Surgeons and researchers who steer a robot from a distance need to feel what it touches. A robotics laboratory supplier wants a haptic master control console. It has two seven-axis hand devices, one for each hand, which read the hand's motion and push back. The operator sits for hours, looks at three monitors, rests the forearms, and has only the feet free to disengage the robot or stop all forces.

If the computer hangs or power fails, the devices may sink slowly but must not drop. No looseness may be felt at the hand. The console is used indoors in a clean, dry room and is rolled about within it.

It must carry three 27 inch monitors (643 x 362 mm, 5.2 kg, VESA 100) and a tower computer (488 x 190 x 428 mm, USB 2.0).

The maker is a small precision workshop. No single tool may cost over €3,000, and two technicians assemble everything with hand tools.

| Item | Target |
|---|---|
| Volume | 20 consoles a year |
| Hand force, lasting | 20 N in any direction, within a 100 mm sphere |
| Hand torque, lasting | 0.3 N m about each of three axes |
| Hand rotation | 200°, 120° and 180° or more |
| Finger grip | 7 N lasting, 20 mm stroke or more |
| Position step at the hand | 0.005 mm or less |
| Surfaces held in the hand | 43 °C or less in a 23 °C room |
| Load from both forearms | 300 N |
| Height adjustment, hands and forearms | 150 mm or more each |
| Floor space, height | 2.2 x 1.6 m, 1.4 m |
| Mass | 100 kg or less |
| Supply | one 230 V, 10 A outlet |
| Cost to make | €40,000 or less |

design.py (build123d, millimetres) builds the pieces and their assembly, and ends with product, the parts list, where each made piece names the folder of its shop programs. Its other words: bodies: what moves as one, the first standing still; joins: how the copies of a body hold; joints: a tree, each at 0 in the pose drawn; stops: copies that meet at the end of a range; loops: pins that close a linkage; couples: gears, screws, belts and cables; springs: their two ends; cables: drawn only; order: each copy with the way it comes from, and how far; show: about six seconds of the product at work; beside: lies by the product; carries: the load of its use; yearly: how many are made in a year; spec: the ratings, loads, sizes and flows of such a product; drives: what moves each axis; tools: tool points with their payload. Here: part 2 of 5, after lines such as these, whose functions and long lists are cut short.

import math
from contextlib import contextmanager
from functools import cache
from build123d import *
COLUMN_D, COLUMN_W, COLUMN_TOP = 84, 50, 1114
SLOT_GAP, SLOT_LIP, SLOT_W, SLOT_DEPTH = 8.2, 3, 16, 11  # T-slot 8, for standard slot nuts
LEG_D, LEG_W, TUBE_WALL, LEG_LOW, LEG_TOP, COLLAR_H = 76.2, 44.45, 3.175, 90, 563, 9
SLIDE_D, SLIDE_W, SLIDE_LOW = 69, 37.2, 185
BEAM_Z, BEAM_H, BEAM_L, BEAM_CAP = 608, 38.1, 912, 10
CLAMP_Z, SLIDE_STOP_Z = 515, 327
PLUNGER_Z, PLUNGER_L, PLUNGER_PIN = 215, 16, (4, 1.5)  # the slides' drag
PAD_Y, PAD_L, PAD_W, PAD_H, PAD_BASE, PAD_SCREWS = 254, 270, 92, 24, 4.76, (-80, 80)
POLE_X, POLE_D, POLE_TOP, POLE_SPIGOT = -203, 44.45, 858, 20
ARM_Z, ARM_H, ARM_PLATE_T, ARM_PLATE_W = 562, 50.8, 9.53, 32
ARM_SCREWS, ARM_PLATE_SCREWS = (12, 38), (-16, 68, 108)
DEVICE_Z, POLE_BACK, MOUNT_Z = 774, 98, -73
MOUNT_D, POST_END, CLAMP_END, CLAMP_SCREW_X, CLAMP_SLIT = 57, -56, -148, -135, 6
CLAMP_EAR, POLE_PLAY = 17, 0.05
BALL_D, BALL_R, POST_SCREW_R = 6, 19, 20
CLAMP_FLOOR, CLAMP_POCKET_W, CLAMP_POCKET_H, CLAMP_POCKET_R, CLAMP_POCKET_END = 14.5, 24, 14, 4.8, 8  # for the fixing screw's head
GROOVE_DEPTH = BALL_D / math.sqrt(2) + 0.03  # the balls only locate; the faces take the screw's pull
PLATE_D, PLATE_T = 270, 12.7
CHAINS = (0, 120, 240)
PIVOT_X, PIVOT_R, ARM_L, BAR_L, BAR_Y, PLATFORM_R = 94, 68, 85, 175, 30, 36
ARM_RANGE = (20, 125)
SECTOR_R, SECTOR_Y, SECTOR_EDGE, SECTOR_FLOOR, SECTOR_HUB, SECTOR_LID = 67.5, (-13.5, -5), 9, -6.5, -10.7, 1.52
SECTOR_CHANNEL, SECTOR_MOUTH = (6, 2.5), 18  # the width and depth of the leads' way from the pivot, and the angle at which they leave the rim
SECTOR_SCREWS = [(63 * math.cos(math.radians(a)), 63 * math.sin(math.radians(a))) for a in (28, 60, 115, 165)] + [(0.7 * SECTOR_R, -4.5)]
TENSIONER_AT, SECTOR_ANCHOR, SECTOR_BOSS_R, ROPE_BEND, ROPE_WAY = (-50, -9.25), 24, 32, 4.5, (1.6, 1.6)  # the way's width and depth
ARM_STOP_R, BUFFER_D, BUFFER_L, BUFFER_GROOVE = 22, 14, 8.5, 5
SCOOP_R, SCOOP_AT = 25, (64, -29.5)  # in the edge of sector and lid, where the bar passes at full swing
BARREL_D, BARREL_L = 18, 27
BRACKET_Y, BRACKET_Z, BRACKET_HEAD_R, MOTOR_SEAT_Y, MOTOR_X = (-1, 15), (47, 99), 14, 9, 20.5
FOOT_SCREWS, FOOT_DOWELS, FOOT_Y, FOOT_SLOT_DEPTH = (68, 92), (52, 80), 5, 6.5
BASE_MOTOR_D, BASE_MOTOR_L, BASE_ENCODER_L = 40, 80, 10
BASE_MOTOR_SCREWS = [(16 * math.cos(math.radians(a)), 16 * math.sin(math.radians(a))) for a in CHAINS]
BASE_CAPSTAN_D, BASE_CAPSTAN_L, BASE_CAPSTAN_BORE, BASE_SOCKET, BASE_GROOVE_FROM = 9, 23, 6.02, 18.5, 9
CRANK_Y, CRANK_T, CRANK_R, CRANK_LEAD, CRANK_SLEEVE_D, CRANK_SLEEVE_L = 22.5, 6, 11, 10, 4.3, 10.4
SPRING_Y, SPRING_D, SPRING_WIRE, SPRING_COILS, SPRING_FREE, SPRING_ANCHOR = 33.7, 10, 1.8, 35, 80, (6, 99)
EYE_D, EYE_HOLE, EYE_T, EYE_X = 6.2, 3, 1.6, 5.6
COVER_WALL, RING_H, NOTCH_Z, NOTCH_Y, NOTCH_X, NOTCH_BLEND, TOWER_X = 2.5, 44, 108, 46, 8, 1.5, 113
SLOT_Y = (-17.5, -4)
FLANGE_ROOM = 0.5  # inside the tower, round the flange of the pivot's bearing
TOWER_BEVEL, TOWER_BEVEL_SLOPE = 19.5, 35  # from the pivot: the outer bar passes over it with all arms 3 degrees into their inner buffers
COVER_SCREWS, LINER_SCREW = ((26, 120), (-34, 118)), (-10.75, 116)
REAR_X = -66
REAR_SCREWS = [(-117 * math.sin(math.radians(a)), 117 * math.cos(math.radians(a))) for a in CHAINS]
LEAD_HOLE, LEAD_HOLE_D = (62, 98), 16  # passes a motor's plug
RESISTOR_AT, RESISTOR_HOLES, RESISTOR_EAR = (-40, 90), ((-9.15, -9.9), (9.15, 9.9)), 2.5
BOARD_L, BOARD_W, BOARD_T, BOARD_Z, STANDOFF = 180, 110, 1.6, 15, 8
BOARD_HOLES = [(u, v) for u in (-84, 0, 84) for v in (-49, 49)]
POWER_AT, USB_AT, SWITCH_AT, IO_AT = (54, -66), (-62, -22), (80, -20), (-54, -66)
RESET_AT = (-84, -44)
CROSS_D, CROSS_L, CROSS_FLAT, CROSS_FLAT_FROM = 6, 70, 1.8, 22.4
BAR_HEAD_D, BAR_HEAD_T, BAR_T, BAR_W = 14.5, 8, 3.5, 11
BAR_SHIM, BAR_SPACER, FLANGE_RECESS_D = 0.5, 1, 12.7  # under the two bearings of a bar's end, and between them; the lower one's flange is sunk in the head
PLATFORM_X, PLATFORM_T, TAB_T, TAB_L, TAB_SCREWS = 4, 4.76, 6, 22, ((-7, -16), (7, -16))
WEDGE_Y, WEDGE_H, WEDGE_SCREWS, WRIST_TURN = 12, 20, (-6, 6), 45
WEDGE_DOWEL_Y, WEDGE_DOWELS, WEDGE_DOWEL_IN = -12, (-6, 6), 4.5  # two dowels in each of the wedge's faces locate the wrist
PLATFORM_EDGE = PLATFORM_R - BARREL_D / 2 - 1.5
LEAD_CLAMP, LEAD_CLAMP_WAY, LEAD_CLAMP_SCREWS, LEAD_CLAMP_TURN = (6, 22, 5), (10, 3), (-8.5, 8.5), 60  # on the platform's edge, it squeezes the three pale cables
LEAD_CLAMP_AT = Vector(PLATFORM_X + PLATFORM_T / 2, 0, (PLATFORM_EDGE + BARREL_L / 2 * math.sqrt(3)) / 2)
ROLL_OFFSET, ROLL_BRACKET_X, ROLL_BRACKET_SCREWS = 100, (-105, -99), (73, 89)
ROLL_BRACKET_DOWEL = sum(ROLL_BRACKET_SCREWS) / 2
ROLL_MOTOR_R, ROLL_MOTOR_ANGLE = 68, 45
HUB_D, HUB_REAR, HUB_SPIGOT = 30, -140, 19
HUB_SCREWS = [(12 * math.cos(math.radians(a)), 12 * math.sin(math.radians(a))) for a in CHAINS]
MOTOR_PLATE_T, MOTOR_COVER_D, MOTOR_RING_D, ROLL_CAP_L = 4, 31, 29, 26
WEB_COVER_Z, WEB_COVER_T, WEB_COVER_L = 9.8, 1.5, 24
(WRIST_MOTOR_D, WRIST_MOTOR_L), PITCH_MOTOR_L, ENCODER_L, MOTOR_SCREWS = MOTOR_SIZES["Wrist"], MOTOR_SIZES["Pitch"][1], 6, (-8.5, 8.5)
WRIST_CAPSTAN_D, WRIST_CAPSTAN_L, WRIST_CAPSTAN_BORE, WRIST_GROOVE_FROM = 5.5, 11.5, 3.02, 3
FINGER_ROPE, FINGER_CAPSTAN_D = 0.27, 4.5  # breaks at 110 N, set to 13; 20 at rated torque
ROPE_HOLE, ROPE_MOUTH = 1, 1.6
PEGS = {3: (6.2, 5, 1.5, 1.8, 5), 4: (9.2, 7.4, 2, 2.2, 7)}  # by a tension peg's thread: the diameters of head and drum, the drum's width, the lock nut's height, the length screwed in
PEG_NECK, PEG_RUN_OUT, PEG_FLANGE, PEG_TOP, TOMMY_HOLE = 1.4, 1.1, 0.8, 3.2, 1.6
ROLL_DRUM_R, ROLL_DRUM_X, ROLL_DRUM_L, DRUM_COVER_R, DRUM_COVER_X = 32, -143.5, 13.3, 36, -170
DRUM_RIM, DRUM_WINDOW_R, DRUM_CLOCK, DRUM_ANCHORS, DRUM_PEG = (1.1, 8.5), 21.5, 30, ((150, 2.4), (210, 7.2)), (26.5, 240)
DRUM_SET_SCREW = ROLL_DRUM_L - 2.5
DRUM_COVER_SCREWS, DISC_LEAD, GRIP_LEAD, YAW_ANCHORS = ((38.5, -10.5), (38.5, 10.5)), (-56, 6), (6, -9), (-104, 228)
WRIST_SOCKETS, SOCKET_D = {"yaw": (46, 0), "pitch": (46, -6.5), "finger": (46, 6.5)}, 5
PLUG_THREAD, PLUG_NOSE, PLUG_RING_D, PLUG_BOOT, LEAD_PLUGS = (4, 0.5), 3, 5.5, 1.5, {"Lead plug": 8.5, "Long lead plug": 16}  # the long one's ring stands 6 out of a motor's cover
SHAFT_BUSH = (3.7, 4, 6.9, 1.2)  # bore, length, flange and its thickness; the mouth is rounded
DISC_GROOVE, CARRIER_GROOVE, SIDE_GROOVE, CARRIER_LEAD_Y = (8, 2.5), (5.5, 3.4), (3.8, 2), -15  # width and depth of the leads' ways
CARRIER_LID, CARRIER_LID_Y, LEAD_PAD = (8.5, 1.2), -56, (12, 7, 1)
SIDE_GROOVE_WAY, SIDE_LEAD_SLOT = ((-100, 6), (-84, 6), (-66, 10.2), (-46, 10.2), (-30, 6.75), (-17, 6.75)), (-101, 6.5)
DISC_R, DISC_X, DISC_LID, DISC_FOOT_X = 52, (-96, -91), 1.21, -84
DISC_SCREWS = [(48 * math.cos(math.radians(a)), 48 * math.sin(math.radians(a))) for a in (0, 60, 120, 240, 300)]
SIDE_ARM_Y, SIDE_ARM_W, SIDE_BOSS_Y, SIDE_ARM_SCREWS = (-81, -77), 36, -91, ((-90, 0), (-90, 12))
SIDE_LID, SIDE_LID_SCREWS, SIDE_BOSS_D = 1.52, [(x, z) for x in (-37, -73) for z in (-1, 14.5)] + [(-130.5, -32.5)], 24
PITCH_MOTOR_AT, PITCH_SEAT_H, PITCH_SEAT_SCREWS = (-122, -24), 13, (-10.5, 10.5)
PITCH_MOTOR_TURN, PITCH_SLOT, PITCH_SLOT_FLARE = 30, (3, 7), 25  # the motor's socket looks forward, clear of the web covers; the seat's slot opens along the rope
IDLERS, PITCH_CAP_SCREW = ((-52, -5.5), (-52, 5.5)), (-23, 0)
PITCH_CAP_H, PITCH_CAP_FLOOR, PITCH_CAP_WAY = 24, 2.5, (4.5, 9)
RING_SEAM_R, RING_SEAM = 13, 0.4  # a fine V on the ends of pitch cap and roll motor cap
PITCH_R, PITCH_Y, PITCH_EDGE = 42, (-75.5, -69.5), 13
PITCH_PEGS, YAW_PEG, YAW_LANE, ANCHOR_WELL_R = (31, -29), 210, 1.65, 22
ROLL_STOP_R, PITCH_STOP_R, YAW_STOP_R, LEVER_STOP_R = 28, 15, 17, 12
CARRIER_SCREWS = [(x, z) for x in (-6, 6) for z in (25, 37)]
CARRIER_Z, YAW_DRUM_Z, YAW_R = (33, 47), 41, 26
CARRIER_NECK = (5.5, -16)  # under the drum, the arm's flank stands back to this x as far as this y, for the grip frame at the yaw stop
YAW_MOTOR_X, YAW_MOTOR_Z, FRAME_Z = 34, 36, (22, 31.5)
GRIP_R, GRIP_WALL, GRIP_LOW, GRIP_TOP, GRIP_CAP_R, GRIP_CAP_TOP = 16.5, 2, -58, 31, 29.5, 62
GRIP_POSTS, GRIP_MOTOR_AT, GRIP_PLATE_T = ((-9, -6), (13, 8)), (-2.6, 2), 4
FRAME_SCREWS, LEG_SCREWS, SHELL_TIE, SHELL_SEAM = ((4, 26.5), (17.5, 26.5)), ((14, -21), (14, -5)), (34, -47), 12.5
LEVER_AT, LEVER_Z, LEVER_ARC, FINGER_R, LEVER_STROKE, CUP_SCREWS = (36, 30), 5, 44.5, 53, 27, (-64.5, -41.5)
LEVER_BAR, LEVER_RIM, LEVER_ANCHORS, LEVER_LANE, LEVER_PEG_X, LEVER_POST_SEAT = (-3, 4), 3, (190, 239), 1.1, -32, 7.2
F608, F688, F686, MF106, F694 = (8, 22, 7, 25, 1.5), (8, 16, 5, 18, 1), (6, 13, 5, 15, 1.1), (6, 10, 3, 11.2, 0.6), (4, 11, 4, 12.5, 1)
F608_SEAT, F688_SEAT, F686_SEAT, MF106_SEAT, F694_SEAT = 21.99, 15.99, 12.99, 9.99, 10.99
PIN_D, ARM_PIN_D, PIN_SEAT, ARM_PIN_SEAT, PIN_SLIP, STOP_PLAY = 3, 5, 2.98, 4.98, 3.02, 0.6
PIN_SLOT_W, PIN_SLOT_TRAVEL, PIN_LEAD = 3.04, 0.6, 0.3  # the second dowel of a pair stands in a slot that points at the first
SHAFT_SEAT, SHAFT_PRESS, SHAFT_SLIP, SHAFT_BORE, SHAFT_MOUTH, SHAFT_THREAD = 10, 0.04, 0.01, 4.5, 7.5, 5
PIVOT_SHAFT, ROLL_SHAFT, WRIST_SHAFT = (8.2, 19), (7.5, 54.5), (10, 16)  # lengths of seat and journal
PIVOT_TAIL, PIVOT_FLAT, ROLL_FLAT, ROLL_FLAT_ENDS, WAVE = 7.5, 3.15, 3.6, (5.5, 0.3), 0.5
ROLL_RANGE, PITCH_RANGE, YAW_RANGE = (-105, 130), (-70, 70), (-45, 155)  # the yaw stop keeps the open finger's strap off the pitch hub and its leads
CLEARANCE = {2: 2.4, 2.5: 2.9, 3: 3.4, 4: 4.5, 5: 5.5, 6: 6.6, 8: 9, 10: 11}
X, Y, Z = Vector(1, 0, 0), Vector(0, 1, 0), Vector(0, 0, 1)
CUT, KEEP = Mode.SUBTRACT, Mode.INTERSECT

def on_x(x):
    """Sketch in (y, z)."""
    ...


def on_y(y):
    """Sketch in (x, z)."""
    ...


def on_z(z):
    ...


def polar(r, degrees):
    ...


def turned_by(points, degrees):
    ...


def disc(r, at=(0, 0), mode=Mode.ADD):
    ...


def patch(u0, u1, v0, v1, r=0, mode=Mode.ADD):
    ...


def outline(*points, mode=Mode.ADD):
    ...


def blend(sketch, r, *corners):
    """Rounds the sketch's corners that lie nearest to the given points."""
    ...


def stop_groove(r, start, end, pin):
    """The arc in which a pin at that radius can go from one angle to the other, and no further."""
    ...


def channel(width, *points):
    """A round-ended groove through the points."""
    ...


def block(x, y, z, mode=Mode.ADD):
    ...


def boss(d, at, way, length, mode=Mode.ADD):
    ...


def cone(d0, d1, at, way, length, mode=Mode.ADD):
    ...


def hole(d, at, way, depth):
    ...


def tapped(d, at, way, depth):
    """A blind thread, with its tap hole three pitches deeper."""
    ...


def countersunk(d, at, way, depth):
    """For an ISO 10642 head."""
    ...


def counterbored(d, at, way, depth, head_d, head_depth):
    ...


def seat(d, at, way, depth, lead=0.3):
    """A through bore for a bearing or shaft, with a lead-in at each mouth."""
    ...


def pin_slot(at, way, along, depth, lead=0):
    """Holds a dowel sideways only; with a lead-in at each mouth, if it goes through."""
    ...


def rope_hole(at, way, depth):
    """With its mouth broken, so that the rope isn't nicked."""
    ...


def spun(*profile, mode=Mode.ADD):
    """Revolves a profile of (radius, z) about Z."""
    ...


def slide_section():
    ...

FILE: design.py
def make_leg_slide():
    with BuildPart() as slide:
        extrude(on_z(SLIDE_LOW) * slide_section(), amount=BEAM_Z - SLIDE_LOW)
        hole(4, (0, SLIDE_W / 2 - SLOT_DEPTH, SLIDE_STOP_Z), -Y, 3.5)  # for the stop screw
        hole(8, (0, SLIDE_W / 2 - SLOT_DEPTH, PLUNGER_Z), -Y, 3.5)
    return slide.part


def make_beam():
    with BuildPart() as beam:
        with BuildSketch(on_y(-BEAM_L / 2)):
            RectangleRounded(LEG_D, BEAM_H, TUBE_WALL)
            Rectangle(LEG_D - 2 * TUBE_WALL, BEAM_H - 2 * TUBE_WALL, mode=CUT)
        extrude(amount=BEAM_L, dir=Y)
        for y in (-PAD_Y, PAD_Y):
            for v in PAD_SCREWS:
                hole(CLEARANCE[5], (0, y + v, BEAM_H / 2), -Z, TUBE_WALL)
                hole(11, (0, y + v, -BEAM_H / 2), Z, TUBE_WALL)  # lets the screw in
    return beam.part


def make_beam_cap():
    with BuildPart() as cap:
        with BuildSketch():
            RectangleRounded(LEG_D, BEAM_H, TUBE_WALL)
        extrude(amount=BEAM_CAP)
        fillet(cap.edges().group_by(Axis.Z)[-1], 2.5)
        with BuildSketch():
            RectangleRounded(LEG_D - 2 * TUBE_WALL - 0.5, BEAM_H - 2 * TUBE_WALL - 0.5, 1)
        extrude(amount=-12)
        with BuildSketch(on_z(-12)):
            RectangleRounded(LEG_D - 12, BEAM_H - 12, 1)
        extrude(amount=12 + BEAM_CAP - 3, mode=CUT)
    return cap.part


def pad_outline(inset=0):
    with BuildSketch() as plan:
        Rectangle(PAD_W - 2 * inset, PAD_L - 2 * inset)
        fillet(plan.vertices().group_by(Axis.X)[-1], 55 - inset)
        fillet(plan.vertices().group_by(Axis.X)[0], 16 - inset)
    return plan.sketch


def make_pad_base():
    with BuildPart() as base:
        extrude(pad_outline(3), amount=PAD_BASE)
        for v in PAD_SCREWS:
            hole(5, (0, v, 0), Z, PAD_BASE)
    return base.part


def make_forearm_pad():
    with BuildPart() as pad:
        extrude(pad_outline(), amount=PAD_H, taper=3)
        fillet(pad.edges().group_by(Axis.Z)[-1], 12)
        for v in PAD_SCREWS:
            cone(12, 10, (0, v, 0), Z, 6, CUT)  # room for the screws' tips
    return pad.part


# ---------------------------------------------------------------- device arms and mounts

ARM_ROOT = -COLUMN_D / 2 - ARM_PLATE_T - POLE_X


def make_arm_plate():
    with BuildPart() as plate:
        with BuildSketch():
            patch(-ARM_PLATE_W / 2, ARM_PLATE_W / 2, ARM_PLATE_SCREWS[0] - 14, ARM_PLATE_SCREWS[-1] + 14, 5)
        extrude(amount=ARM_PLATE_T)
        for v in ARM_SCREWS:
            countersunk(8, (0, v, 0), Z, ARM_PLATE_T)
        for v in ARM_PLATE_SCREWS:
            hole(CLEARANCE[8], (0, v, 0), Z, ARM_PLATE_T)
    return plate.part


def make_device_arm():
    """About the pole's axis."""
    with BuildPart() as arm:
        with BuildSketch() as plan:
            disc(POLE_D / 2)
            patch(0, ARM_ROOT, -ARM_PLATE_W / 2, ARM_PLATE_W / 2)
            blend(plan, 12, (15, 16), (15, -16))
        extrude(amount=ARM_H)
        counterbored(10, (0, 0, 0), Z, ARM_H, 18, 12)
        hole(POLE_SPIGOT, (0, 0, ARM_H), -Z, 9)
        for v in ARM_SCREWS:
            tapped(8, (ARM_ROOT, 0, v), -X, 19)
    return arm.part


def make_pole():
    r, s, top = POLE_D / 2, POLE_SPIGOT / 2 - 0.02, POLE_TOP - ARM_Z - ARM_H
    with BuildPart() as pole:
        spun((0, -8), (s - 0.5, -8), (s, -7.5), (s, 0), (r - 0.4, 0), (r, 0.4), (r, top - 1.5), (r - 1.5, top), (0, top))
        tapped(10, (0, 0, -8), Z, 24)
    return pole.part


def make_rear_post():
    """Along z, from the base plate rearward."""
    r, end = MOUNT_D / 2, -POST_END - PLATE_T
    with BuildPart() as post:
        spun((0, 0), (r - 0.5, 0), (r, 0.5), (r, end - 0.5), (r - 0.5, end), (0, end))
        tapped(8, (0, 0, end), -Z, 18)
        for a in CHAINS:
            tapped(5, (*polar(POST_SCREW_R, a), 0), Z, 12)
            hole(BALL_D, (*polar(BALL_R, a), end), -Z, BALL_D / 2)
    return post.part


def make_pole_clamp():
    """Along z, from its grooved face rearward; the pole passes along x. The fixing screw's key goes in through the slit."""
    r, pole, screw, end = MOUNT_D / 2, POLE_BACK + POST_END, POST_END - CLAMP_SCREW_X, POST_END - CLAMP_END
    with BuildPart() as clamp:
        spun((0, 0), (r - 0.5, 0), (r, 0.5), (r, end - 1), (r - 1, end), (0, end))
        for side in (-1, 1):
            block((-r, r), sorted((side * CLAMP_EAR, side * r)), (screw - 11, end), CUT)
        hole(POLE_D + POLE_PLAY, (-r, 0, pole), X, MOUNT_D)
        block((-r, r), (-CLAMP_SLIT / 2, CLAMP_SLIT / 2), (pole, end), CUT)
        hole(CLEARANCE[8], (0, 0, 0), Z, pole)
        with BuildSketch(on_x(-r)):
            patch(-CLAMP_POCKET_W / 2, CLAMP_POCKET_W / 2, CLAMP_FLOOR, CLAMP_FLOOR + CLAMP_POCKET_H, CLAMP_POCKET_R)
        extrude(amount=r + CLAMP_POCKET_END, mode=CUT)
        hole(CLEARANCE[8], (0, -CLAMP_EAR, screw), Y, CLAMP_EAR)
        hole(8, (0, 0, screw), Y, CLAMP_EAR)
        for a in CHAINS:
            with BuildSketch(Plane((*polar(2, a), 0), x_dir=(*polar(1, a + 90), 0), z_dir=(*polar(1, a), 0))):
                outline((-GROOVE_DEPTH, 0), (GROOVE_DEPTH, 0), (0, GROOVE_DEPTH))
            extrude(amount=r, mode=CUT)
    return clamp.part


# ---------------------------------------------------------------- delta base

def round_the_chains(*points):
    return [p for a in CHAINS for p in turned_by(points, a)]


def post_screws():
    return [(-v, MOUNT_Z + u) for u, v in (polar(POST_SCREW_R, a) for a in CHAINS)]


def resistor_screws():
    return [(RESISTOR_AT[0] - u, RESISTOR_AT[1] + v) for u, v in RESISTOR_HOLES]


def make_base_plate():
    with BuildPart() as plate:
        with BuildSketch(on_x(-PLATE_T)):
            Circle(PLATE_D / 2)
        extrude(amount=PLATE_T)
        for y, z in round_the_chains(*[(FOOT_Y, z) for z in FOOT_SCREWS]):
            counterbored(4, (-PLATE_T, y, z), X, PLATE_T, 8, 4.7)
        for a in CHAINS:
            first, second = (Vector(0, FOOT_Y, z).rotate(Axis.X, a) for z in FOOT_DOWELS)
            hole(PIN_SLIP, first, -X, PLATE_T)
            pin_slot(second, -X, second - first, FOOT_SLOT_DEPTH)
        for y, z in round_the_chains(*COVER_SCREWS, LINER_SCREW) + REAR_SCREWS + resistor_screws() + [(u, BOARD_Z + v) for u, v in BOARD_HOLES]:
            hole(3, (0, y, z), -X, PLATE_T)
        for y, z in round_the_chains(LEAD_HOLE):
            seat(LEAD_HOLE_D, (0, y, z), -X, PLATE_T, 0.5)
        hole(4, (0, SPRING_Y, SPRING_ANCHOR[1]), -X, PLATE_T)
        for y, z in post_screws():
            counterbored(5, (0, y, z), -X, PLATE_T, 10, 5.7)
    return plate.part


def rear_dome(inset=0):
    r, back = PLATE_D / 2 - 0.5 - inset, REAR_X + inset
    with BuildPart() as dome:
        with BuildSketch() as half:
            with BuildLine():
                ThreePointArc((-PLATE_T, r), (-38, r - 2.5), (back + 3, r - 10))
                Polyline((back + 3, r - 10), (back, 104), (back, 0), (-PLATE_T, 0), (-PLATE_T, r))
            make_face()
            blend(half, 9 - inset, (back + 3, r - 10))
        revolve(axis=Axis.X)
    return dome.part


def make_rear_cover():
    with BuildPart() as cover:
        add(rear_dome(COVER_WALL))
        for y, z in REAR_SCREWS:
            hole(12, (-PLATE_T, y, z), -X, 60)
        room = cover.part
        add(rear_dome(), mode=Mode.REPLACE)
        add(room, mode=CUT)
        for y, z in REAR_SCREWS:
            counterbored(3, (REAR_X, y, z), X, 60, 7.5, -REAR_X - PLATE_T - 4)
        for d, (y, z) in ((MOUNT_D + 1, (0, MOUNT_Z)), (16.3, POWER_AT), (12.3, IO_AT), (12.3, RESET_AT), (20.3, USB_AT)):
            hole(d, (REAR_X - 1, y, z), X, 10)
        block((REAR_X, REAR_X + 5), (SWITCH_AT[0] - 6.5, SWITCH_AT[0] + 6.5), (SWITCH_AT[1] - 9.6, SWITCH_AT[1] + 9.6), CUT)
        for z in range(30, 80, 8):  # vents
            block((REAR_X, REAR_X + 5), (-45, 45), (z, z + 3), CUT)
    return cover.part


def front_body(w=0):
    """One third of the front ring with its tower, or with w the room inside it."""
    r, low = PLATE_D / 2 - 0.5 - w, -1 if w else 0
    with BuildPart() as tower:
        for x, y, z0, z1 in ((28, 55, 43, 106), (TOWER_X - w, 44.5, 52, 88)):
            with BuildSketch(on_x(x)):
                patch(SLOT_Y[1] + 0.8 * w, y - w, z0 + w, z1 - w, 3 - w)
        loft()
        if not w:
            fillet(tower.edges().group_by(Axis.X)[-1], 2)
        up, ahead = polar(1, TOWER_BEVEL_SLOPE)
        split(bisect_by=Plane((PIVOT_X, 0, PIVOT_R), z_dir=(ahead, 0, up)).offset(TOWER_BEVEL - 0.8 * w), keep=Keep.BOTTOM)
    with BuildPart() as body:
        with BuildSketch() as half:
            with BuildLine():
                Polyline((RING_H - 1 - w, 47 + w), (low, 36 + w), (low, r), (RING_H - 5 - w, r - 3))
                ThreePointArc((RING_H - 5 - w, r - 3), (RING_H + 1.5 - w, 88), (RING_H - 1 - w, 47 + w))
            make_face()
            blend(half, 5 - w, (RING_H - 5, r - 3), (RING_H - 1, 47))
        revolve(axis=Axis.X)
        with BuildSketch(on_x(-2)):
            patch(SLOT_Y[1] + 0.8 * w, 200, -200, 200)
            with Locations(Rot(0, 0, -120)):
                patch(SLOT_Y[0] - 0.8 * w, 300, -300, 300, mode=CUT)
        extrude(amount=60, mode=KEEP)
        for a in (0, -120):  # notches that the elbows dip into
            with BuildSketch(on_x(NOTCH_X - w)):
                with Locations(Rot(0, 0, a)):
                    patch(-NOTCH_Y - w, NOTCH_Y + w, NOTCH_Z - w, 160, 4 + w)
            extrude(amount=60, taper=-5, mode=CUT)
            if not w:
                fillet(body.edges(Select.LAST).filter_by(lambda edge: edge.geom_type in (GeomType.BSPLINE, GeomType.ELLIPSE) and edge.center().X > NOTCH_X + 1), NOTCH_BLEND)
        add(tower.part)
    return body.part


def cover_screws():
    return [COVER_SCREWS[0], turned_by([COVER_SCREWS[1]], -120)[0]]


def make_front_cover():
    with BuildPart() as cover:
        add(front_body())
        add(front_body(COVER_WALL), mode=CUT)
        with BuildSketch(on_y(SLOT_Y[0] - 1)):  # lets the pivot and the capstan through
            patch(-12, PIVOT_X + 10, PIVOT_R - 10, PIVOT_R + 10, 9.5)
        extrude(amount=-SLOT_Y[0] + 2, dir=Y, mode=CUT)
        r = F608[3] / 2 + FLANGE_ROOM
        with BuildSketch(on_y(BRACKET_Y[0] - F608[4] - FLANGE_ROOM)):  # the wall is thinner where it slides past the bearing's flange
            SlotCenterPoint((0, PIVOT_R), (PIVOT_X, PIVOT_R), 2 * r)
        extrude(amount=F608[4], dir=Y, mode=CUT)
        hole(BASE_MOTOR_D + 0.8, (MOTOR_X, MOTOR_SEAT_Y + BASE_MOTOR_L + 0.4, PIVOT_R), -Y, 20)  # a shallow relief for the motor's tail
        for y, z in cover_screws():
            boss(9, (0, y, z), X, NOTCH_X - 1)
            counterbored(3, (NOTCH_X, y, z), -X, NOTCH_X, 6.2, 2)
    return cover.part


def make_slot_liner():
    """The floor of the slot that a sector swings in."""
    with BuildPart() as liner:
        with BuildSketch(on_x(0)):
            disc(PLATE_D / 2 - 0.5)
            disc(38, mode=CUT)
            patch(SLOT_Y[0] + 0.3, SLOT_Y[1] - 0.3, 0, PLATE_D, mode=KEEP)
        extrude(amount=NOTCH_X)
        block((0, NOTCH_X - 2), (SLOT_Y[0] + 2.3, SLOT_Y[1] - 2.3), (42, LINER_SCREW[1] - 6), CUT)
        counterbored(3, (NOTCH_X, *LINER_SCREW), -X, NOTCH_X, 6.2, 2)
    return liner.part


def make_arm_bracket():
    (y0, y1), (z0, z1), r = BRACKET_Y, BRACKET_Z, BRACKET_HEAD_R
    with BuildPart() as bracket:
        with BuildSketch(on_y(y0)) as side:
            outline((0, z0), (20, z0), (56, PIVOT_R - r), (PIVOT_X, PIVOT_R - r), (PIVOT_X, PIVOT_R + r), (56, PIVOT_R + r), (26, z1), (0, z1))
            disc(r, (PIVOT_X, PIVOT_R))
            blend(side, 15, (56, PIVOT_R + r), (56, PIVOT_R - r), (26, z1))
        extrude(amount=y1 - y0, dir=Y)
        with BuildSketch(on_y(MOTOR_SEAT_Y)):  # the motor's seat, open toward the centre line
            disc(BASE_MOTOR_D / 2 + 1, (MOTOR_X, PIVOT_R))
            patch(-10, MOTOR_X + 15, z0 - 10, PIVOT_R + 15, 5)
        extrude(amount=y1 - MOTOR_SEAT_Y, dir=Y, mode=CUT)
        hole(15.02, (MOTOR_X, y0, PIVOT_R), Y, 20)
        seat(F608_SEAT, (PIVOT_X, y0, PIVOT_R), Y, y1 - y0)
        hole(ARM_PIN_SEAT, (PIVOT_X - ARM_STOP_R, y0, PIVOT_R), Y, y1 - y0)
        for u, v in BASE_MOTOR_SCREWS:
            counterbored(3, (MOTOR_X + u, y0, PIVOT_R + v), Y, 20, 6, 3.5)
        for z in FOOT_SCREWS:
            tapped(4, (0, FOOT_Y, z), X, 9)
        for z in FOOT_DOWELS:
            hole(PIN_SEAT, (0, FOOT_Y, z), X, 6.5)
    return bracket.part


ROPE_BEND_AT = (math.sqrt(SECTOR_R * (SECTOR_R - 2 * ROPE_BEND)), ROPE_BEND)  # along and across the way, the centre of its rounded flank


def rope_way():
    """From the sector's rim to its pocket, with one flank rounded for the rope."""
    u, v = ROPE_BEND_AT
    with BuildSketch() as way:
        outline((u, 0), (u, v), (2 * u, 2 * v), (2 * u, 0))
        disc(ROPE_BEND, ROPE_BEND_AT, CUT)
        patch(SECTOR_R - 11, 2 * u, -ROPE_WAY[0], 0)
    return way.sketch.rotate(Axis.Z, SECTOR_ANCHOR)


def make_sector_arm():
    """About its pivot, the elbow on +x."""
    y0, y1 = SECTOR_Y
    with BuildPart() as arm:
        with BuildSketch(on_y(y0)) as side:
            disc(SECTOR_R)
            patch(-90, 90, -90, -SECTOR_EDGE, mode=CUT)
            patch(0, ARM_L, -SECTOR_EDGE, SECTOR_EDGE)
            blend(side, 6, (SECTOR_R, SECTOR_EDGE))
            blend(side, ROPE_BEND, (-SECTOR_R, -SECTOR_EDGE))
            disc(SCOOP_R, SCOOP_AT, CUT)
        extrude(amount=y1 - y0, dir=Y)
        boss(BARREL_D, (ARM_L, y0, 0), Y, BARREL_L)
        with BuildSketch(on_y(y0)) as pocket:  # lightens the sector and takes the harness
            disc(SECTOR_R - 9)
            patch(-90, 90, -90, 0, mode=CUT)
            disc(SECTOR_BOSS_R, mode=CUT)
            fillet([v for v in pocket.vertices() if abs(v.Y) < 0.01], 5)
        extrude(amount=SECTOR_FLOOR - y0, dir=Y, mode=CUT)
        hole(14, (0, y0, 0), Y, SECTOR_HUB - y0)
        block((-SECTOR_CHANNEL[0] / 2, SECTOR_CHANNEL[0] / 2), (y0, y0 + SECTOR_CHANNEL[1]), (0, SECTOR_BOSS_R + 2), CUT)
        extrude(on_y(y1) * stop_groove(ARM_STOP_R, 180 - ARM_RANGE[1], 180 - ARM_RANGE[0], BUFFER_D), amount=BUFFER_GROOVE, dir=-Y, mode=CUT)
        with BuildSketch(on_y(y0)):
            with Locations(Rot(0, 0, SECTOR_MOUTH)):
                patch(45, SECTOR_R + 3, -2.5, 2.5)
        extrude(amount=4.5, dir=Y, mode=CUT)
        hole(SHAFT_SEAT, (0, y0, 0), Y, 10)
        seat(F686_SEAT, (ARM_L, y0, 0), Y, BARREL_L)
        for u, v in SECTOR_SCREWS:
            hole(2.5, (u, y0, v), Y, y1 - y0)
        hole(4, (*TENSIONER_AT, -SECTOR_EDGE), Z, SECTOR_EDGE)
        extrude(on_y(y0) * rope_way(), amount=ROPE_WAY[1], dir=Y, mode=CUT)  # the rope's crimped end lies in the pocket
    return arm.part


def make_sector_lid():
    with BuildPart() as lid:
        with BuildSketch() as shape:
            disc(SECTOR_R + 0.4)
            patch(-90, 90, -90, -SECTOR_EDGE, mode=CUT)
            disc(SCOOP_R, SCOOP_AT, CUT)
            blend(shape, ROPE_BEND, (-SECTOR_R, -SECTOR_EDGE))
            blend(shape, 2, (SECTOR_R, SCOOP_AT[1] + SCOOP_R))
            for at in SECTOR_SCREWS:
                disc(CLEARANCE[2.5] / 2, at, CUT)
        extrude(amount=SECTOR_LID)
    return lid.part


def hollow_shaft(seat_l, journal_l, tail=0):
    """Head, press seat, journal and M8 x 0.75 thread; z = 0 is the shoulder for the first bearing."""
    s, j, b, end = (SHAFT_SEAT + SHAFT_PRESS) / 2, (8 - SHAFT_SLIP) / 2, SHAFT_BORE / 2, journal_l + SHAFT_THREAD
    tip = [(4, end - 0.5), (3.48, end), (3.48, end + tail - 0.3), (3.18, end + tail)] if tail else [(4, end - 0.5), (3.5, end)]
    with BuildPart() as shaft:
        spun((b, SHAFT_MOUTH / 2 - b - seat_l - 1), (SHAFT_MOUTH / 2, -seat_l - 1), (6.35, -seat_l - 1), (6.35, -seat_l), (s, -seat_l), (s, -0.3), (s - 0.3, 0), (j, 0), (j, journal_l), (4, journal_l), *tip, (b, end + tail))
    return shaft.part


def make_pivot_shaft():
    with BuildPart() as shaft:
        add(hollow_shaft(*PIVOT_SHAFT, tail=PIVOT_TAIL))
        block((PIVOT_FLAT, 5), (-4, 4), (PIVOT_SHAFT[1] + SHAFT_THREAD + PIVOT_TAIL - CRANK_T, 40), CUT)
    return shaft.part


def make_base_capstan():
    """The M9 x 0.75 thread is the rope's helical groove; the small bore vents the bonded socket."""
    r, b = BASE_CAPSTAN_D / 2, BASE_CAPSTAN_BORE / 2
    with BuildPart() as capstan:
        spun((b + 0.3, 0), (r + 0.5, 0), (r + 0.8, 0.3), (r + 0.8, BASE_GROOVE_FROM - 2.8), (r, BASE_GROOVE_FROM - 2), (r, BASE_CAPSTAN_L - 0.5), (r - 0.5, BASE_CAPSTAN_L),
             (1, BASE_CAPSTAN_L), (1, BASE_SOCKET), (b, BASE_SOCKET), (b, 0.3))
    return capstan.part


def make_wrist_capstan(d=WRIST_CAPSTAN_D):
    """The thread of 0.5 pitch is the rope's helical groove; the bore is bonded on the motor's shaft."""
    r, b, end = d / 2, WRIST_CAPSTAN_BORE / 2, WRIST_CAPSTAN_L
    with BuildPart() as capstan:
        spun((b + 0.2, 0), (r, 0), (r, end - 0.3), (r - 0.3, end), (b, end), (b, 0.2))
    return capstan.part


def make_finger_capstan():
    return make_wrist_capstan(FINGER_CAPSTAN_D)


def peg_drum(d):
    """The rope's radius on a peg, and its height over the face that the peg stands on."""
    _, drum, width, nut, _ = PEGS[d]
    return drum / 2, nut + PEG_NECK + PEG_FLANGE + width / 2


def peg_shank(d):
    return PEG_NECK + PEGS[d][3] + PEGS[d][4]


def tension_peg(d):
    """The rope's end goes through the drum, 12 rope diameters across or more, and is wound on by a tommy bar in the head"""
    head, drum, width = PEGS[d][:3]
    r, low, top = head / 2, -peg_shank(d), PEG_FLANGE + width + PEG_TOP
    with BuildPart() as peg:
        spun((0, low), (0.38 * d, low), (d / 2, low + 0.12 * d), (d / 2, 0), (r, 0), (r, PEG_FLANGE), (drum / 2, PEG_FLANGE), (drum / 2, PEG_FLANGE + width), (r, PEG_FLANGE + width), (r, top), (0, top))
        hole(ROPE_HOLE, (-r, 0, PEG_FLANGE + width / 2), X, head)
        hole(TOMMY_HOLE, (0, -r, top - PEG_TOP / 2), Y, head)
    return peg.part


def make_tension_peg_m3():
    return tension_peg(3)


def make_tension_peg_m4():
    return tension_peg(4)


def make_spring_crank():
    with BuildPart() as crank:
        with BuildSketch():
            with Locations((CRANK_R / 2 - 1.5, 0)):
                SlotCenterToCenter(CRANK_R - 3, 15)
        extrude(amount=CRANK_T)
        seat(7, (0, 0, 0), Z, CRANK_T)
        hole(3, (CRANK_R, 0, 0), Z, CRANK_T)
        hole(3, (0, 0, CRANK_T / 2), Vector(*polar(1, 90), 0), 8)
    return crank.part


def balance_spring(length):
    with BuildPart() as spring:
        boss(SPRING_D, (0, 0, 0), Z, length)
        hole(SPRING_D - 2 * SPRING_WIRE, (0, 0, 0), Z, length)
        block((-2.5, 2.5), (-SPRING_D, SPRING_D), (length - 6, length), CUT)  # the opening of the hook that goes round the crank's sleeve
    return spring.part


def make_spring_post():
    with BuildPart() as post:
        spun((0, -8), (2, -8), (2, 0), (3, 0), (3, 1.5), (2, 3.4), (0, 3.4))
        boss(EYE_D, (-EYE_T / 2, 0, EYE_X), X, EYE_T)
        hole(EYE_HOLE, (-EYE_T / 2, 0, EYE_X), X, EYE_T)
    return post.part


CLIP_Z = BARREL_L / 2 + F686[4] + WAVE


def make_cross_shaft():
    r, end, collar = (CROSS_D - SHAFT_SLIP) / 2, CROSS_L / 2, BARREL_L / 2 + F686[4]
    with BuildPart() as shaft:
        spun((0, -end), (r - 0.4, -end), (r, 0.4 - end), (r, -CLIP_Z - 0.75), (2.5, -CLIP_Z - 0.75), (2.5, -CLIP_Z), (r, -CLIP_Z), (r, collar), (3.6, collar), (3.6, collar + 1.5), (r, collar + 1.5), (r, end - 0.4), (r - 0.4, end), (0, end))
        for side in (-1, 1):
            block((CROSS_FLAT, 4), (-4, 4), sorted((side * CROSS_FLAT_FROM, side * end)), CUT)
            hole(4, (-4, 0, side * BAR_Y), X, 8)
    return shaft.part

def make_link_bar():
    r, half = BAR_HEAD_D / 2, BAR_L / 2
    with BuildPart() as bar:
        with BuildSketch() as plan:
            outline((-half, r), (half, r), (half, 0), (half - 21, 0), (half - 27, r - BAR_W), (27 - half, r - BAR_W), (21 - half, 0), (-half, 0))
            for s in (-1, 1):
                disc(r, (s * half, 0))
            blend(plan, 3.5, (half - r, 0), (r - half, 0))
            blend(plan, 6, (half - 21, 0), (21 - half, 0), (half - 27, r - BAR_W), (27 - half, r - BAR_W))
        extrude(amount=BAR_T)
        for s in (-1, 1):
            boss(BAR_HEAD_D, (s * half, 0, 0), Z, BAR_HEAD_T)
            hole(FLANGE_RECESS_D, (s * half, 0, 0), Z, F694[4])
            seat(F694_SEAT, (s * half, 0, F694[4]), Z, BAR_HEAD_T - F694[4], 0.2)
    return bar.part


def make_barrel_block():
    with BuildPart() as barrel:
        with BuildSketch(on_y(-BARREL_L / 2)) as side:
            disc(BARREL_D / 2)
            patch(PLATFORM_X - TAB_T, PLATFORM_X, -TAB_L, 0)
            blend(side, 4, (PLATFORM_X - TAB_T, -9))
            blend(side, 3.5, (PLATFORM_X, -8))
        extrude(amount=BARREL_L, dir=Y)
        seat(F686_SEAT, (0, -BARREL_L / 2, 0), Y, BARREL_L)
        for y, z in TAB_SCREWS:
            hole(3, (PLATFORM_X, y, z), -X, TAB_T)
    return barrel.part


def platform_screws():
    return round_the_chains(*[(y, PLATFORM_R + z) for y, z in TAB_SCREWS])


def make_platform():
    edge, front = PLATFORM_EDGE, PLATFORM_X + PLATFORM_T
    with BuildPart() as platform:
        with BuildSketch(on_x(PLATFORM_X)) as shape:
            outline(*round_the_chains((BARREL_L / 2, edge), (-BARREL_L / 2, edge)))
            fillet(shape.vertices(), 3)
        extrude(amount=PLATFORM_T)
        for y, z in platform_screws():
            countersunk(3, (front, y, z), -X, PLATFORM_T)
        for z in WEDGE_SCREWS:
            hole(CLEARANCE[3], (front, 0, z), -X, PLATFORM_T)
        for hand in (-1, 1):  # for either wrist
            first, second = ((front, hand * WEDGE_DOWEL_Y, z) for z in WEDGE_DOWELS)
            seat(PIN_SLIP, first, -X, PLATFORM_T)
            pin_slot(second, -X, Z, PLATFORM_T, PIN_LEAD)
            for y in LEAD_CLAMP_SCREWS:
                tapped(2, *[v.rotate(Axis.X, hand * LEAD_CLAMP_TURN) for v in (LEAD_CLAMP_AT + Y * y, -Z)], 5.6)
    return platform.part


def make_lead_clamp():
    """The cables run along x"""
    (length, width, height), (way, clear) = LEAD_CLAMP, LEAD_CLAMP_WAY
    with BuildPart() as clamp:
        with BuildSketch():
            RectangleRounded(length, width, 2)
        extrude(amount=height)
        block((-length, length), (-way / 2, way / 2), (0, clear), CUT)
        for y in LEAD_CLAMP_SCREWS:
            hole(CLEARANCE[2], (0, y, 0), Z, height)
    return clamp.part


def make_wedge():
    slope, inward = Vector(*polar(1, -WRIST_TURN), 0), Vector(*polar(1, 180 + WRIST_TURN), 0)
    with BuildPart() as wedge:
        with BuildSketch(on_z(-WEDGE_H / 2)):
            outline((0, WEDGE_Y - 2), (2, WEDGE_Y - 2), (23, WEDGE_Y - 23), (16, -18), (0, -18))
        extrude(amount=WEDGE_H)
        for z in WEDGE_SCREWS:
            tapped(3, (0, 0, z), X, 6.5)
        for y in ROLL_BRACKET_SCREWS:
            tapped(4, Y * WEDGE_Y + slope * (ROLL_OFFSET - y), inward, 7.1)
        for z in WEDGE_DOWELS:
            hole(PIN_SEAT, (0, WEDGE_DOWEL_Y, z), X, WEDGE_DOWEL_IN + 0.5)
            hole(PIN_SEAT, Vector(0, WEDGE_Y, z) + slope * (ROLL_OFFSET - ROLL_BRACKET_DOWEL), inward, WEDGE_DOWEL_IN + 0.5)
    return wedge.part


def make_controller_board():
    with BuildPart() as board:
        with BuildSketch():
            RectangleRounded(BOARD_L, BOARD_W, 4)
            for at in BOARD_HOLES:
                disc(1.6, at, CUT)
        extrude(amount=BOARD_T)
    return board.part


# ---------------------------------------------------------------- wrist

def make_roll_bracket():
    """Flat, about the roll axis; x runs toward the wedge. Turned over for the left hand."""
    t, motor = ROLL_BRACKET_X[1] - ROLL_BRACKET_X[0], polar(ROLL_MOTOR_R, ROLL_MOTOR_ANGLE)
    with BuildPart() as bracket:
        with BuildSketch(on_z(-t / 2)) as shape:
            patch(0, ROLL_OFFSET - 3, -WEDGE_H / 2, WEDGE_H / 2)
            patch(motor[0] - 7, motor[0] + 7, 0, motor[1])
            disc(HUB_D / 2 + 1)
            disc(MOTOR_COVER_D / 2 + 1.5, motor)
            blend(shape, 5, (12, 10), (12, -10), (motor[0] - 7, 10), (motor[0] + 7, 10), (motor[0] - 7, motor[1] - 15), (motor[0] + 7, motor[1] - 15))
        extrude(amount=t)
        seat(HUB_SPIGOT, (0, 0, -t / 2), Z, t)
        hole(MOTOR_RING_D, (*motor, -t / 2), Z, t)
        for at in turned_by(HUB_SCREWS, ROLL_MOTOR_ANGLE):
            hole(CLEARANCE[2.5], (*at, -t / 2), Z, t)
        for u in ROLL_BRACKET_SCREWS:
            hole(CLEARANCE[4], (u, 0, -t / 2), Z, t)
        first, second = ((ROLL_BRACKET_DOWEL, v, -t / 2) for v in WEDGE_DOWELS)
        seat(PIN_SLIP, first, Z, t)
        pin_slot(second, Z, Y, t, PIN_LEAD)
    return bracket.part


HUB_L = ROLL_BRACKET_X[0] - HUB_REAR


def make_roll_hub():
    r, s, b = HUB_D / 2, HUB_SPIGOT / 2 - 0.02, F688_SEAT / 2
    half = [(b, 1.7), (b + 0.3, 2), (s - 0.3, 2), (s, 1.7), (s, 0), (r - 0.3, 0), (r, -0.3)]
    with BuildPart() as hub:
        spun(*[(u, HUB_L + v) for u, v in half], *[(u, -v) for u, v in reversed(half)])
        for at in HUB_SCREWS:
            tapped(2.5, (*at, 0), Z, 6)
            tapped(2.5, (*at, HUB_L), -Z, 6)
    return hub.part


def motor_face(at, way, across, t):
    """Pilot and two countersunk M2 screws, seen from the capstan's side."""
    hole(8.02, at, way, t)
    for u in MOTOR_SCREWS:
        countersunk(2, Vector(at) + across * u, way, t)


def make_roll_motor_plate():
    """About the roll axis, the motor on +x; z points rearward."""
    t = MOTOR_PLATE_T
    with BuildPart() as plate:
        with BuildSketch():
            with Locations((ROLL_MOTOR_R / 2, 0)):
                SlotCenterToCenter(ROLL_MOTOR_R, MOTOR_COVER_D + 1)
        extrude(amount=t)
        hole(HUB_SPIGOT, (0, 0, 0), Z, t)
        for at in HUB_SCREWS:
            countersunk(2.5, (*at, t), -Z, t)
        motor_face((ROLL_MOTOR_R, 0, t), -Z, X, t)
        for at in DRUM_COVER_SCREWS:
            hole(2.5, (*at, 0), Z, t)
        for at in WRIST_SOCKETS.values():
            hole(SOCKET_D, (*at, 0), Z, t)
    return plate.part


def make_roll_shaft():
    with BuildPart() as shaft:
        add(hollow_shaft(*ROLL_SHAFT))
        block((ROLL_FLAT, 5), (-4, 4), [ROLL_SHAFT[1] - back for back in ROLL_FLAT_ENDS], CUT)
    return shaft.part


def make_wrist_shaft():
    return hollow_shaft(*WRIST_SHAFT)


def make_roll_drum():
    r, end, (front, rear) = ROLL_DRUM_R, ROLL_DRUM_L, DRUM_RIM
    with BuildPart() as drum:
        spun((4.01, 0.3), (4.31, 0), (5.2, 0), (5.2, front), (r - 0.2, front), (r, front + 0.2), (r, rear - 0.2), (r - 0.2, rear), (9, rear), (9, end - 0.3), (8.7, end), (4.31, end), (4.01, end - 0.3))
        with PolarLocations(DRUM_WINDOW_R, 6, 30):
            Cylinder(6.5, 30, mode=CUT)
        hole(3, (0, 0, DRUM_SET_SCREW), X, 9)
        for a, z in DRUM_ANCHORS:  # the rope's ends go into two windows: one is crimped, one goes on to the peg
            rope_hole((*polar(r, a), z), Vector(*polar(-1, a), 0), 5)
        hole(3, (*polar(*DRUM_PEG), front), Z, rear - front)
    return drum.part


def drum_cover_outline(inset=0):
    big, small = DRUM_COVER_R - inset, MOTOR_COVER_D / 2 + 0.5 - inset
    c, s = polar(1, math.degrees(math.acos((big - small) / ROLL_MOTOR_R)))
    with BuildSketch() as shape:
        disc(big)
        disc(small, (ROLL_MOTOR_R, 0))
        outline((big * c, -big * s), (ROLL_MOTOR_R + small * c, -small * s), (ROLL_MOTOR_R + small * c, small * s), (big * c, big * s))
    return shape.sketch


def make_drum_cover():
    depth = HUB_REAR - MOTOR_PLATE_T - DRUM_COVER_X
    with BuildPart() as cover:
        extrude(drum_cover_outline(), amount=depth)
        fillet(cover.edges().group_by(Axis.Z)[-1], 1.5)
        extrude(drum_cover_outline(1.8), amount=depth - 1.8, mode=CUT)
        for at in DRUM_COVER_SCREWS:
            boss(8, (*at, 0), Z, depth - 1)
            counterbored(2.5, (*at, depth), -Z, depth, 5.4, depth - 3)
    return cover.part


def make_roll_motor_sleeve():
    r, s, b = MOTOR_COVER_D / 2, MOTOR_RING_D / 2 - 0.15, WRIST_MOTOR_D / 2 + 0.3
    with BuildPart() as sleeve:
        spun((b, 0), (r, 0), (r, HUB_L - 0.5), (s, HUB_L - 0.5), (s, HUB_L + 2.5), (b, HUB_L + 2.5))
    return sleeve.part


def make_web_cover():
    """One on each side of the plugs, from the roll hub to the motor's sleeve; x runs toward the motor, y forward from the motor plate."""
    with BuildPart() as cover:
        block((0, ROLL_MOTOR_R), (-WEB_COVER_L / 2, WEB_COVER_L / 2), (WEB_COVER_Z, WEB_COVER_Z + WEB_COVER_T))
        for d, x in ((HUB_D, 0), (MOTOR_COVER_D, ROLL_MOTOR_R)):
            hole(d, (x, -WEB_COVER_L, 0), Y, 2 * WEB_COVER_L)
    return cover.part


def socket_back(length):
    """From a motor's face to the socket in the side of its encoder."""
    return length - ENCODER_L / 2


def ring_seam(z):
    spun((RING_SEAM_R - RING_SEAM, z), (RING_SEAM_R, z - RING_SEAM), (RING_SEAM_R + RING_SEAM, z), mode=CUT)


def make_roll_motor_cap():
    r, s, b = MOTOR_COVER_D / 2, MOTOR_RING_D / 2 - 0.15, WRIST_MOTOR_D / 2 + 0.3
    with BuildPart() as cap:
        spun((0, ROLL_CAP_L - 2), (b, ROLL_CAP_L - 2), (b, -2.5), (s, -2.5), (s, 0), (r, 0), (r, ROLL_CAP_L), (0, ROLL_CAP_L))
        fillet(cap.edges().group_by(Axis.Z)[-1], 1.5)
        ring_seam(ROLL_CAP_L)
        hole(PLUG_RING_D + 1, (0, 0, HUB_REAR - ROLL_BRACKET_X[1] + socket_back(WRIST_MOTOR_L)), X, r)
    return cap.part


def disc_outline(tail):
    with BuildSketch() as shape:
        disc(DISC_R)
        outline((0, SIDE_ARM_W / 2), (tail, SIDE_ARM_W / 2), (tail, -6), (-67, -6), (-42.6, -29.8))
        blend(shape, 6, (-49, SIDE_ARM_W / 2))
    return shape.sketch


def roll_stops():
    """Two pins in the disc, which meet the edges of the bracket's arm."""
    edge = math.degrees(math.asin((WEDGE_H + PIN_D) / 2 / ROLL_STOP_R))
    return [polar(ROLL_STOP_R, edge - ROLL_RANGE[0]), polar(ROLL_STOP_R, -edge - ROLL_RANGE[1])]


def make_roll_disc():
    x0, x1 = DISC_X
    with BuildPart() as plate:
        extrude(on_x(x0) * disc_outline(SIDE_ARM_Y[1]), amount=x1 - x0)
        block((x0, DISC_FOOT_X), (SIDE_ARM_Y[1], -67), (-6, SIDE_ARM_W / 2))
        boss(HUB_SPIGOT - 1.5, (x0, 0, 0), -X, 5.5)
        with BuildSketch(on_x(x1)):  # the wires' groove; the disc is solid beside it, as it carries the whole hand
            SlotCenterPoint(Vector(DISC_LEAD) / 2, DISC_LEAD, DISC_GROOVE[0])
        extrude(amount=-DISC_GROOVE[1], mode=CUT)
        for y, z in roll_stops():
            hole(PIN_SEAT, (x0, y, z), X, x1 - x0)
        hole(13.5, (x1, 0, 0), -X, x1 - ROLL_BRACKET_X[0] - 3 - ROLL_SHAFT[0])
        hole(7, (x1, *DISC_LEAD), -X, 6)
        hole(SHAFT_SEAT, (x1, 0, 0), -X, 12)
        for y, z in DISC_SCREWS:
            hole(2.5, (x0, y, z), X, x1 - x0)
        for x, z in SIDE_ARM_SCREWS:
            tapped(3, (x, SIDE_ARM_Y[1], z), Y, 7)
    return plate.part


def make_disc_lid():
    with BuildPart() as lid:
        with BuildSketch():
            add(disc_outline(-70))
            patch(-80, -66.5, -30, 30, mode=CUT)
            for at in DISC_SCREWS:
                disc(CLEARANCE[2.5] / 2, at, CUT)
        extrude(amount=DISC_LID / 2, both=True)
    return lid.part


def side_arm_outline():
    (mx, mz), w = PITCH_MOTOR_AT, SIDE_ARM_W / 2
    with BuildSketch() as side:
        outline((0, w), (-99, w), (mx - 8, mz + 8), (mx + 8, mz), (mx + 8, -w), (0, -w))
        disc(w)
        disc(MOTOR_COVER_D / 2, PITCH_MOTOR_AT)
        blend(side, 10, (-99, w))
        blend(side, 4, (mx + 14, -w), (mx - 4, mz + 15))
    return side.sketch


def make_side_arm():
    (y0, y1), (mx, mz) = SIDE_ARM_Y, PITCH_MOTOR_AT
    with BuildPart() as arm:
        extrude(on_y(y0) * side_arm_outline(), amount=y1 - y0, dir=Y)
        with BuildSketch(on_y(y0)):  # the grip's two leads lie under the lid
            channel(SIDE_GROOVE[0], *SIDE_GROOVE_WAY)
        extrude(amount=SIDE_GROOVE[1], dir=Y, mode=CUT)
        hole(SIDE_LEAD_SLOT[1], (SIDE_LEAD_SLOT[0], y0, SIDE_GROOVE_WAY[0][1]), Y, y1 - y0)
        for x, z in SIDE_LID_SCREWS:
            hole(2, (x, y0, z), Y, y1 - y0)
        boss(SIDE_BOSS_D, (0, y0, 0), -Y, y0 - SIDE_BOSS_Y)
        seat(F688_SEAT, (0, y1, 0), -Y, y1 - SIDE_BOSS_Y)
        for x, z in SIDE_ARM_SCREWS:
            countersunk(3, (x, y0, z), Y, y1 - y0)
        for v in PITCH_SEAT_SCREWS:
            countersunk(2, (mx, y0, mz + v), Y, y1 - y0)
        for x, z in IDLERS:
            hole(3, (x, y0, z), Y, y1 - y0)
        hole(2.5, (PITCH_CAP_SCREW[0], y0, PITCH_CAP_SCREW[1]), Y, y1 - y0)
        hole(PIN_SEAT, (-PITCH_STOP_R, y0, 0), Y, y1 - y0)
    return arm.part


def make_side_lid():
    """z = 0 on the side arm's outer face."""
    with BuildPart() as lid:
        with BuildSketch():
            add(side_arm_outline())
            disc(SIDE_BOSS_D / 2 + 0.3, mode=CUT)
            patch(PITCH_CAP_SCREW[0] - 1, -13, *PITCH_CAP_WAY, 1.5, CUT)  # the leads rise into the cap
            disc(CLEARANCE[2.5] / 2, PITCH_CAP_SCREW, CUT)
        extrude(amount=SIDE_LID)
        for at in SIDE_LID_SCREWS:
            countersunk(2, (*at, SIDE_LID), -Z, SIDE_LID)
    return lid.part


def make_pitch_motor_seat():
    """z = 0 on the side arm; the rope leaves along x. It has the motor's holes for either hand."""
    h, (u, v), r = PITCH_SEAT_H, PITCH_SLOT, WRIST_MOTOR_D / 2 + 2
    flared = v + (r - u) * math.tan(math.radians(PITCH_SLOT_FLARE))
    with BuildPart() as cup:
        boss(WRIST_MOTOR_D + 1.5, (0, 0, 0), Z, h)
        with BuildSketch():
            outline(*[(s * a, s * b) for s in (1, -1) for a, b in ((r, flared), (u, v), (-u, v), (-r, flared))])
        extrude(amount=h - MOTOR_PLATE_T, mode=CUT)
        for hand in (-1, 1):
            motor_face((0, 0, h - MOTOR_PLATE_T), Z, Vector(polar(1, hand * PITCH_MOTOR_TURN)), MOTOR_PLATE_T)
        for v in PITCH_SEAT_SCREWS:
            tapped(2, (0, v, 0), Z, 4.8)
        tapped(2, (0, 13.75, h - MOTOR_PLATE_T / 2), -Y, 4.6)
    return cup.part


def make_pitch_motor_cover():
    r, top = MOTOR_COVER_D / 2, PITCH_MOTOR_L + 2
    with BuildPart() as cover:
        spun((0, top - 1.5), (r - 1.6, top - 1.5), (r - 1.6, -4.7), (r, -4.7), (r, top), (0, top))
        fillet(cover.edges().group_by(Axis.Z)[-1], 1.5)
        hole(CLEARANCE[2], (0, 0, -MOTOR_PLATE_T / 2), Y, r)
        for hand in (-1, 1):  # the plug's way, for either hand
            hole(PLUG_RING_D + 1, (0, 0, socket_back(PITCH_MOTOR_L)), Vector(polar(1, hand * (90 - PITCH_MOTOR_TURN))), r)
    return cover.part


def make_pitch_cap():
    """z = 0 on the side arm's lid; the leads rise in its tail, which points along -x."""
    top, end = PITCH_CAP_H, PITCH_CAP_SCREW[0] - 5
    with BuildPart() as cap:
        with BuildSketch():
            patch(end, 0, -11, 11, 3)
        extrude(amount=top - 3)
        fillet(cap.edges().group_by(Axis.Z)[-1], 1)
        boss(MOTOR_COVER_D + 1, (0, 0, 0), Z, top)
        fillet(cap.edges().group_by(Axis.Z)[-1], 1.5)
        ring_seam(top)
        hole(MOTOR_COVER_D - 3, (0, 0, 0), Z, top - 1.5)
        for side in (-1, 1):  # the leads' way, for either hand
            block((end + 2, 0), sorted(side * v for v in PITCH_CAP_WAY), (0, top - 4.2), CUT)
        block((PITCH_CAP_SCREW[0] + 4.5, 0), (-PITCH_CAP_WAY[1], PITCH_CAP_WAY[1]), (0, top - 4.2), CUT)
        counterbored(2.5, (*PITCH_CAP_SCREW, top - 3), -Z, top, 5.4, top - 3 - PITCH_CAP_FLOOR)
    return cap.part


def make_pitch_sector():
    y0, y1 = PITCH_Y
    with BuildPart() as sector:
        with BuildSketch(on_y(y0)) as side:
            disc(PITCH_R)
            patch(0, PITCH_EDGE, 0, PITCH_R)
            patch(PITCH_EDGE, 60, -60, 60, mode=CUT)
            blend(side, 3, (PITCH_EDGE, PITCH_R), (PITCH_EDGE, -PITCH_R))
        extrude(amount=y1 - y0, dir=Y)
        boss(17, (0, y1, 0), Y, 3.5)
        with BuildSketch(on_y(y1)) as pocket:
            disc(PITCH_R - 4)
            patch(-PITCH_STOP_R - 4, 60, -60, 60, mode=CUT)
            fillet(pocket.vertices().group_by(Axis.X)[-1], 5)
        extrude(amount=-4, dir=Y, mode=CUT)
        seat(SHAFT_SEAT, (0, y0, 0), Y, y1 - y0 + 3.5)
        for x, z in CARRIER_SCREWS:
            countersunk(2.5, (x, y0, z), Y, y1 - y0)
        for z in PITCH_PEGS:
            tapped(3, (PITCH_EDGE, (y0 + y1) / 2, z), -X, 6)
        extrude(on_y(y0) * stop_groove(PITCH_STOP_R, *[180 + a for a in PITCH_RANGE], PIN_D), amount=3, dir=Y, mode=CUT)
    return sector.part


def carrier_lid_outline(inset=0):
    width = CARRIER_LID[0]
    with BuildSketch() as shape:
        channel(width - 2 * inset, (0, CARRIER_LID_Y + width / 2), (0, CARRIER_LEAD_Y))
    return shape.sketch


def make_carrier_lid():
    """Shuts the leads' groove, flush with the carrier's underside"""
    with BuildPart() as lid:
        extrude(carrier_lid_outline(0.2), amount=CARRIER_LID[1])
    return lid.part


def make_grip_carrier(hand=1):
    """The anchors change lanes in the left one, as both hands have the same capstan."""
    (z0, z1), y, (u, v) = CARRIER_Z, PITCH_Y[1], CARRIER_NECK
    with BuildPart() as carrier:
        with BuildSketch(on_z(z0)) as plan:
            outline((-10, y), (10, y), (10, y + 8), (8, -45), (8, v + u - 8), (u, v), (u, 0), (-8, 0), (-8, -45), (-10, y + 8))
            disc(12)
            blend(plan, 4, (u, -11), (u, v), (-8, -9))
        extrude(amount=YAW_DRUM_Z - z0)
        block((-10, 10), (y, y + 6), (21, z0))
        boss(2 * YAW_R, (0, 0, YAW_DRUM_Z), Z, z1 - YAW_DRUM_Z)
        seat(F688_SEAT, (0, 0, z0), Z, z1 - z0)
        for x, z in CARRIER_SCREWS:
            hole(2.5, (x, y, z), Y, 6) if z < z0 else tapped(2.5, (x, y, z), Y, 5.5)
        for a, side in zip(YAW_ANCHORS, (-1, 1)):  # the rope's ends go into two wells: one is crimped, one goes on to the peg
            hole(3.2, (*polar(ANCHOR_WELL_R, a), z1), -Z, z1 - YAW_DRUM_Z)
            rope_hole((*polar(YAW_R, a), (YAW_DRUM_Z + z1) / 2 - hand * side * YAW_LANE), Vector(*polar(-1, a), 0), YAW_R - ANCHOR_WELL_R)
        hole(3, (*polar(ANCHOR_WELL_R, YAW_PEG), z1), -Z, z1 - YAW_DRUM_Z)
        extrude(on_z(YAW_DRUM_Z) * stop_groove(YAW_STOP_R, *YAW_RANGE, PIN_D), amount=z1 - YAW_DRUM_Z, mode=CUT)
        with BuildSketch(on_z(z0)):  # the leads lie in a groove under the arm and rise inside the drum, clear of the turning cap
            SlotCenterPoint((0, (y + 9.5 + CARRIER_LEAD_Y) / 2), (0, CARRIER_LEAD_Y), CARRIER_GROOVE[0])
        extrude(amount=CARRIER_GROOVE[1], mode=CUT)
        extrude(on_z(z0) * carrier_lid_outline(), amount=CARRIER_LID[1], mode=CUT)
        hole(5, (0, CARRIER_LEAD_Y, z0), Z, z1 - z0 - SHAFT_BUSH[1] - 1)
        hole(SHAFT_BORE, (0, CARRIER_LEAD_Y, z0), Z, z1 - z0)
    return carrier.part


FRAME_R = GRIP_R - GRIP_WALL - 0.2


def make_grip_frame():
    (z0, z1), top = FRAME_Z, YAW_MOTOR_Z + MOTOR_PLATE_T
    with BuildPart() as frame:
        with BuildSketch(on_z(z0)):
            disc(FRAME_R)
            patch(0, 20, -FRAME_R, FRAME_R)
        extrude(amount=z1 - z0)
        with BuildSketch(on_z(z1)) as web:
            outline((YAW_STOP_R - 4, -2), (YAW_STOP_R - 1.5, -6), (YAW_MOTOR_X, -6), (YAW_MOTOR_X, 6), (YAW_STOP_R - 1.5, 6), (YAW_STOP_R - 4, 2))
            disc(FRAME_R, (YAW_MOTOR_X, 0))
            blend(web, 3.5, (21, 6), (21, -6))
        extrude(amount=top - z1)
        block((20, 60), (-20, 20), (z1, YAW_MOTOR_Z), CUT)
        seat(SHAFT_SEAT, (0, 0, z0), Z, z1 - z0)
        hole(PIN_SEAT, (YAW_STOP_R, 0, top), -Z, top - z0)
        motor_face((YAW_MOTOR_X, 0, top), -Z, Y, MOTOR_PLATE_T)
        for at in GRIP_POSTS:
            countersunk(2, (*at, z1), -Z, z1 - z0)
        for side, spots in ((-1, FRAME_SCREWS[:1]), (1, FRAME_SCREWS)):
            for x, z in spots:
                tapped(2.5, (x, side * FRAME_R, z), Y * -side, 6.5)
        tapped(2, (YAW_MOTOR_X + FRAME_R, 0, top - 2), -X, 4.6)
    return frame.part


LEVER_STOP = 180 + math.degrees(math.asin((PIN_D / 2 - LEVER_BAR[0]) / LEVER_STOP_R)) + LEVER_STROKE / 2  # the pin's bearing from the lever's pivot
LEVER_PIN = Vector(LEVER_AT) + Vector(polar(LEVER_STOP_R, LEVER_STOP))
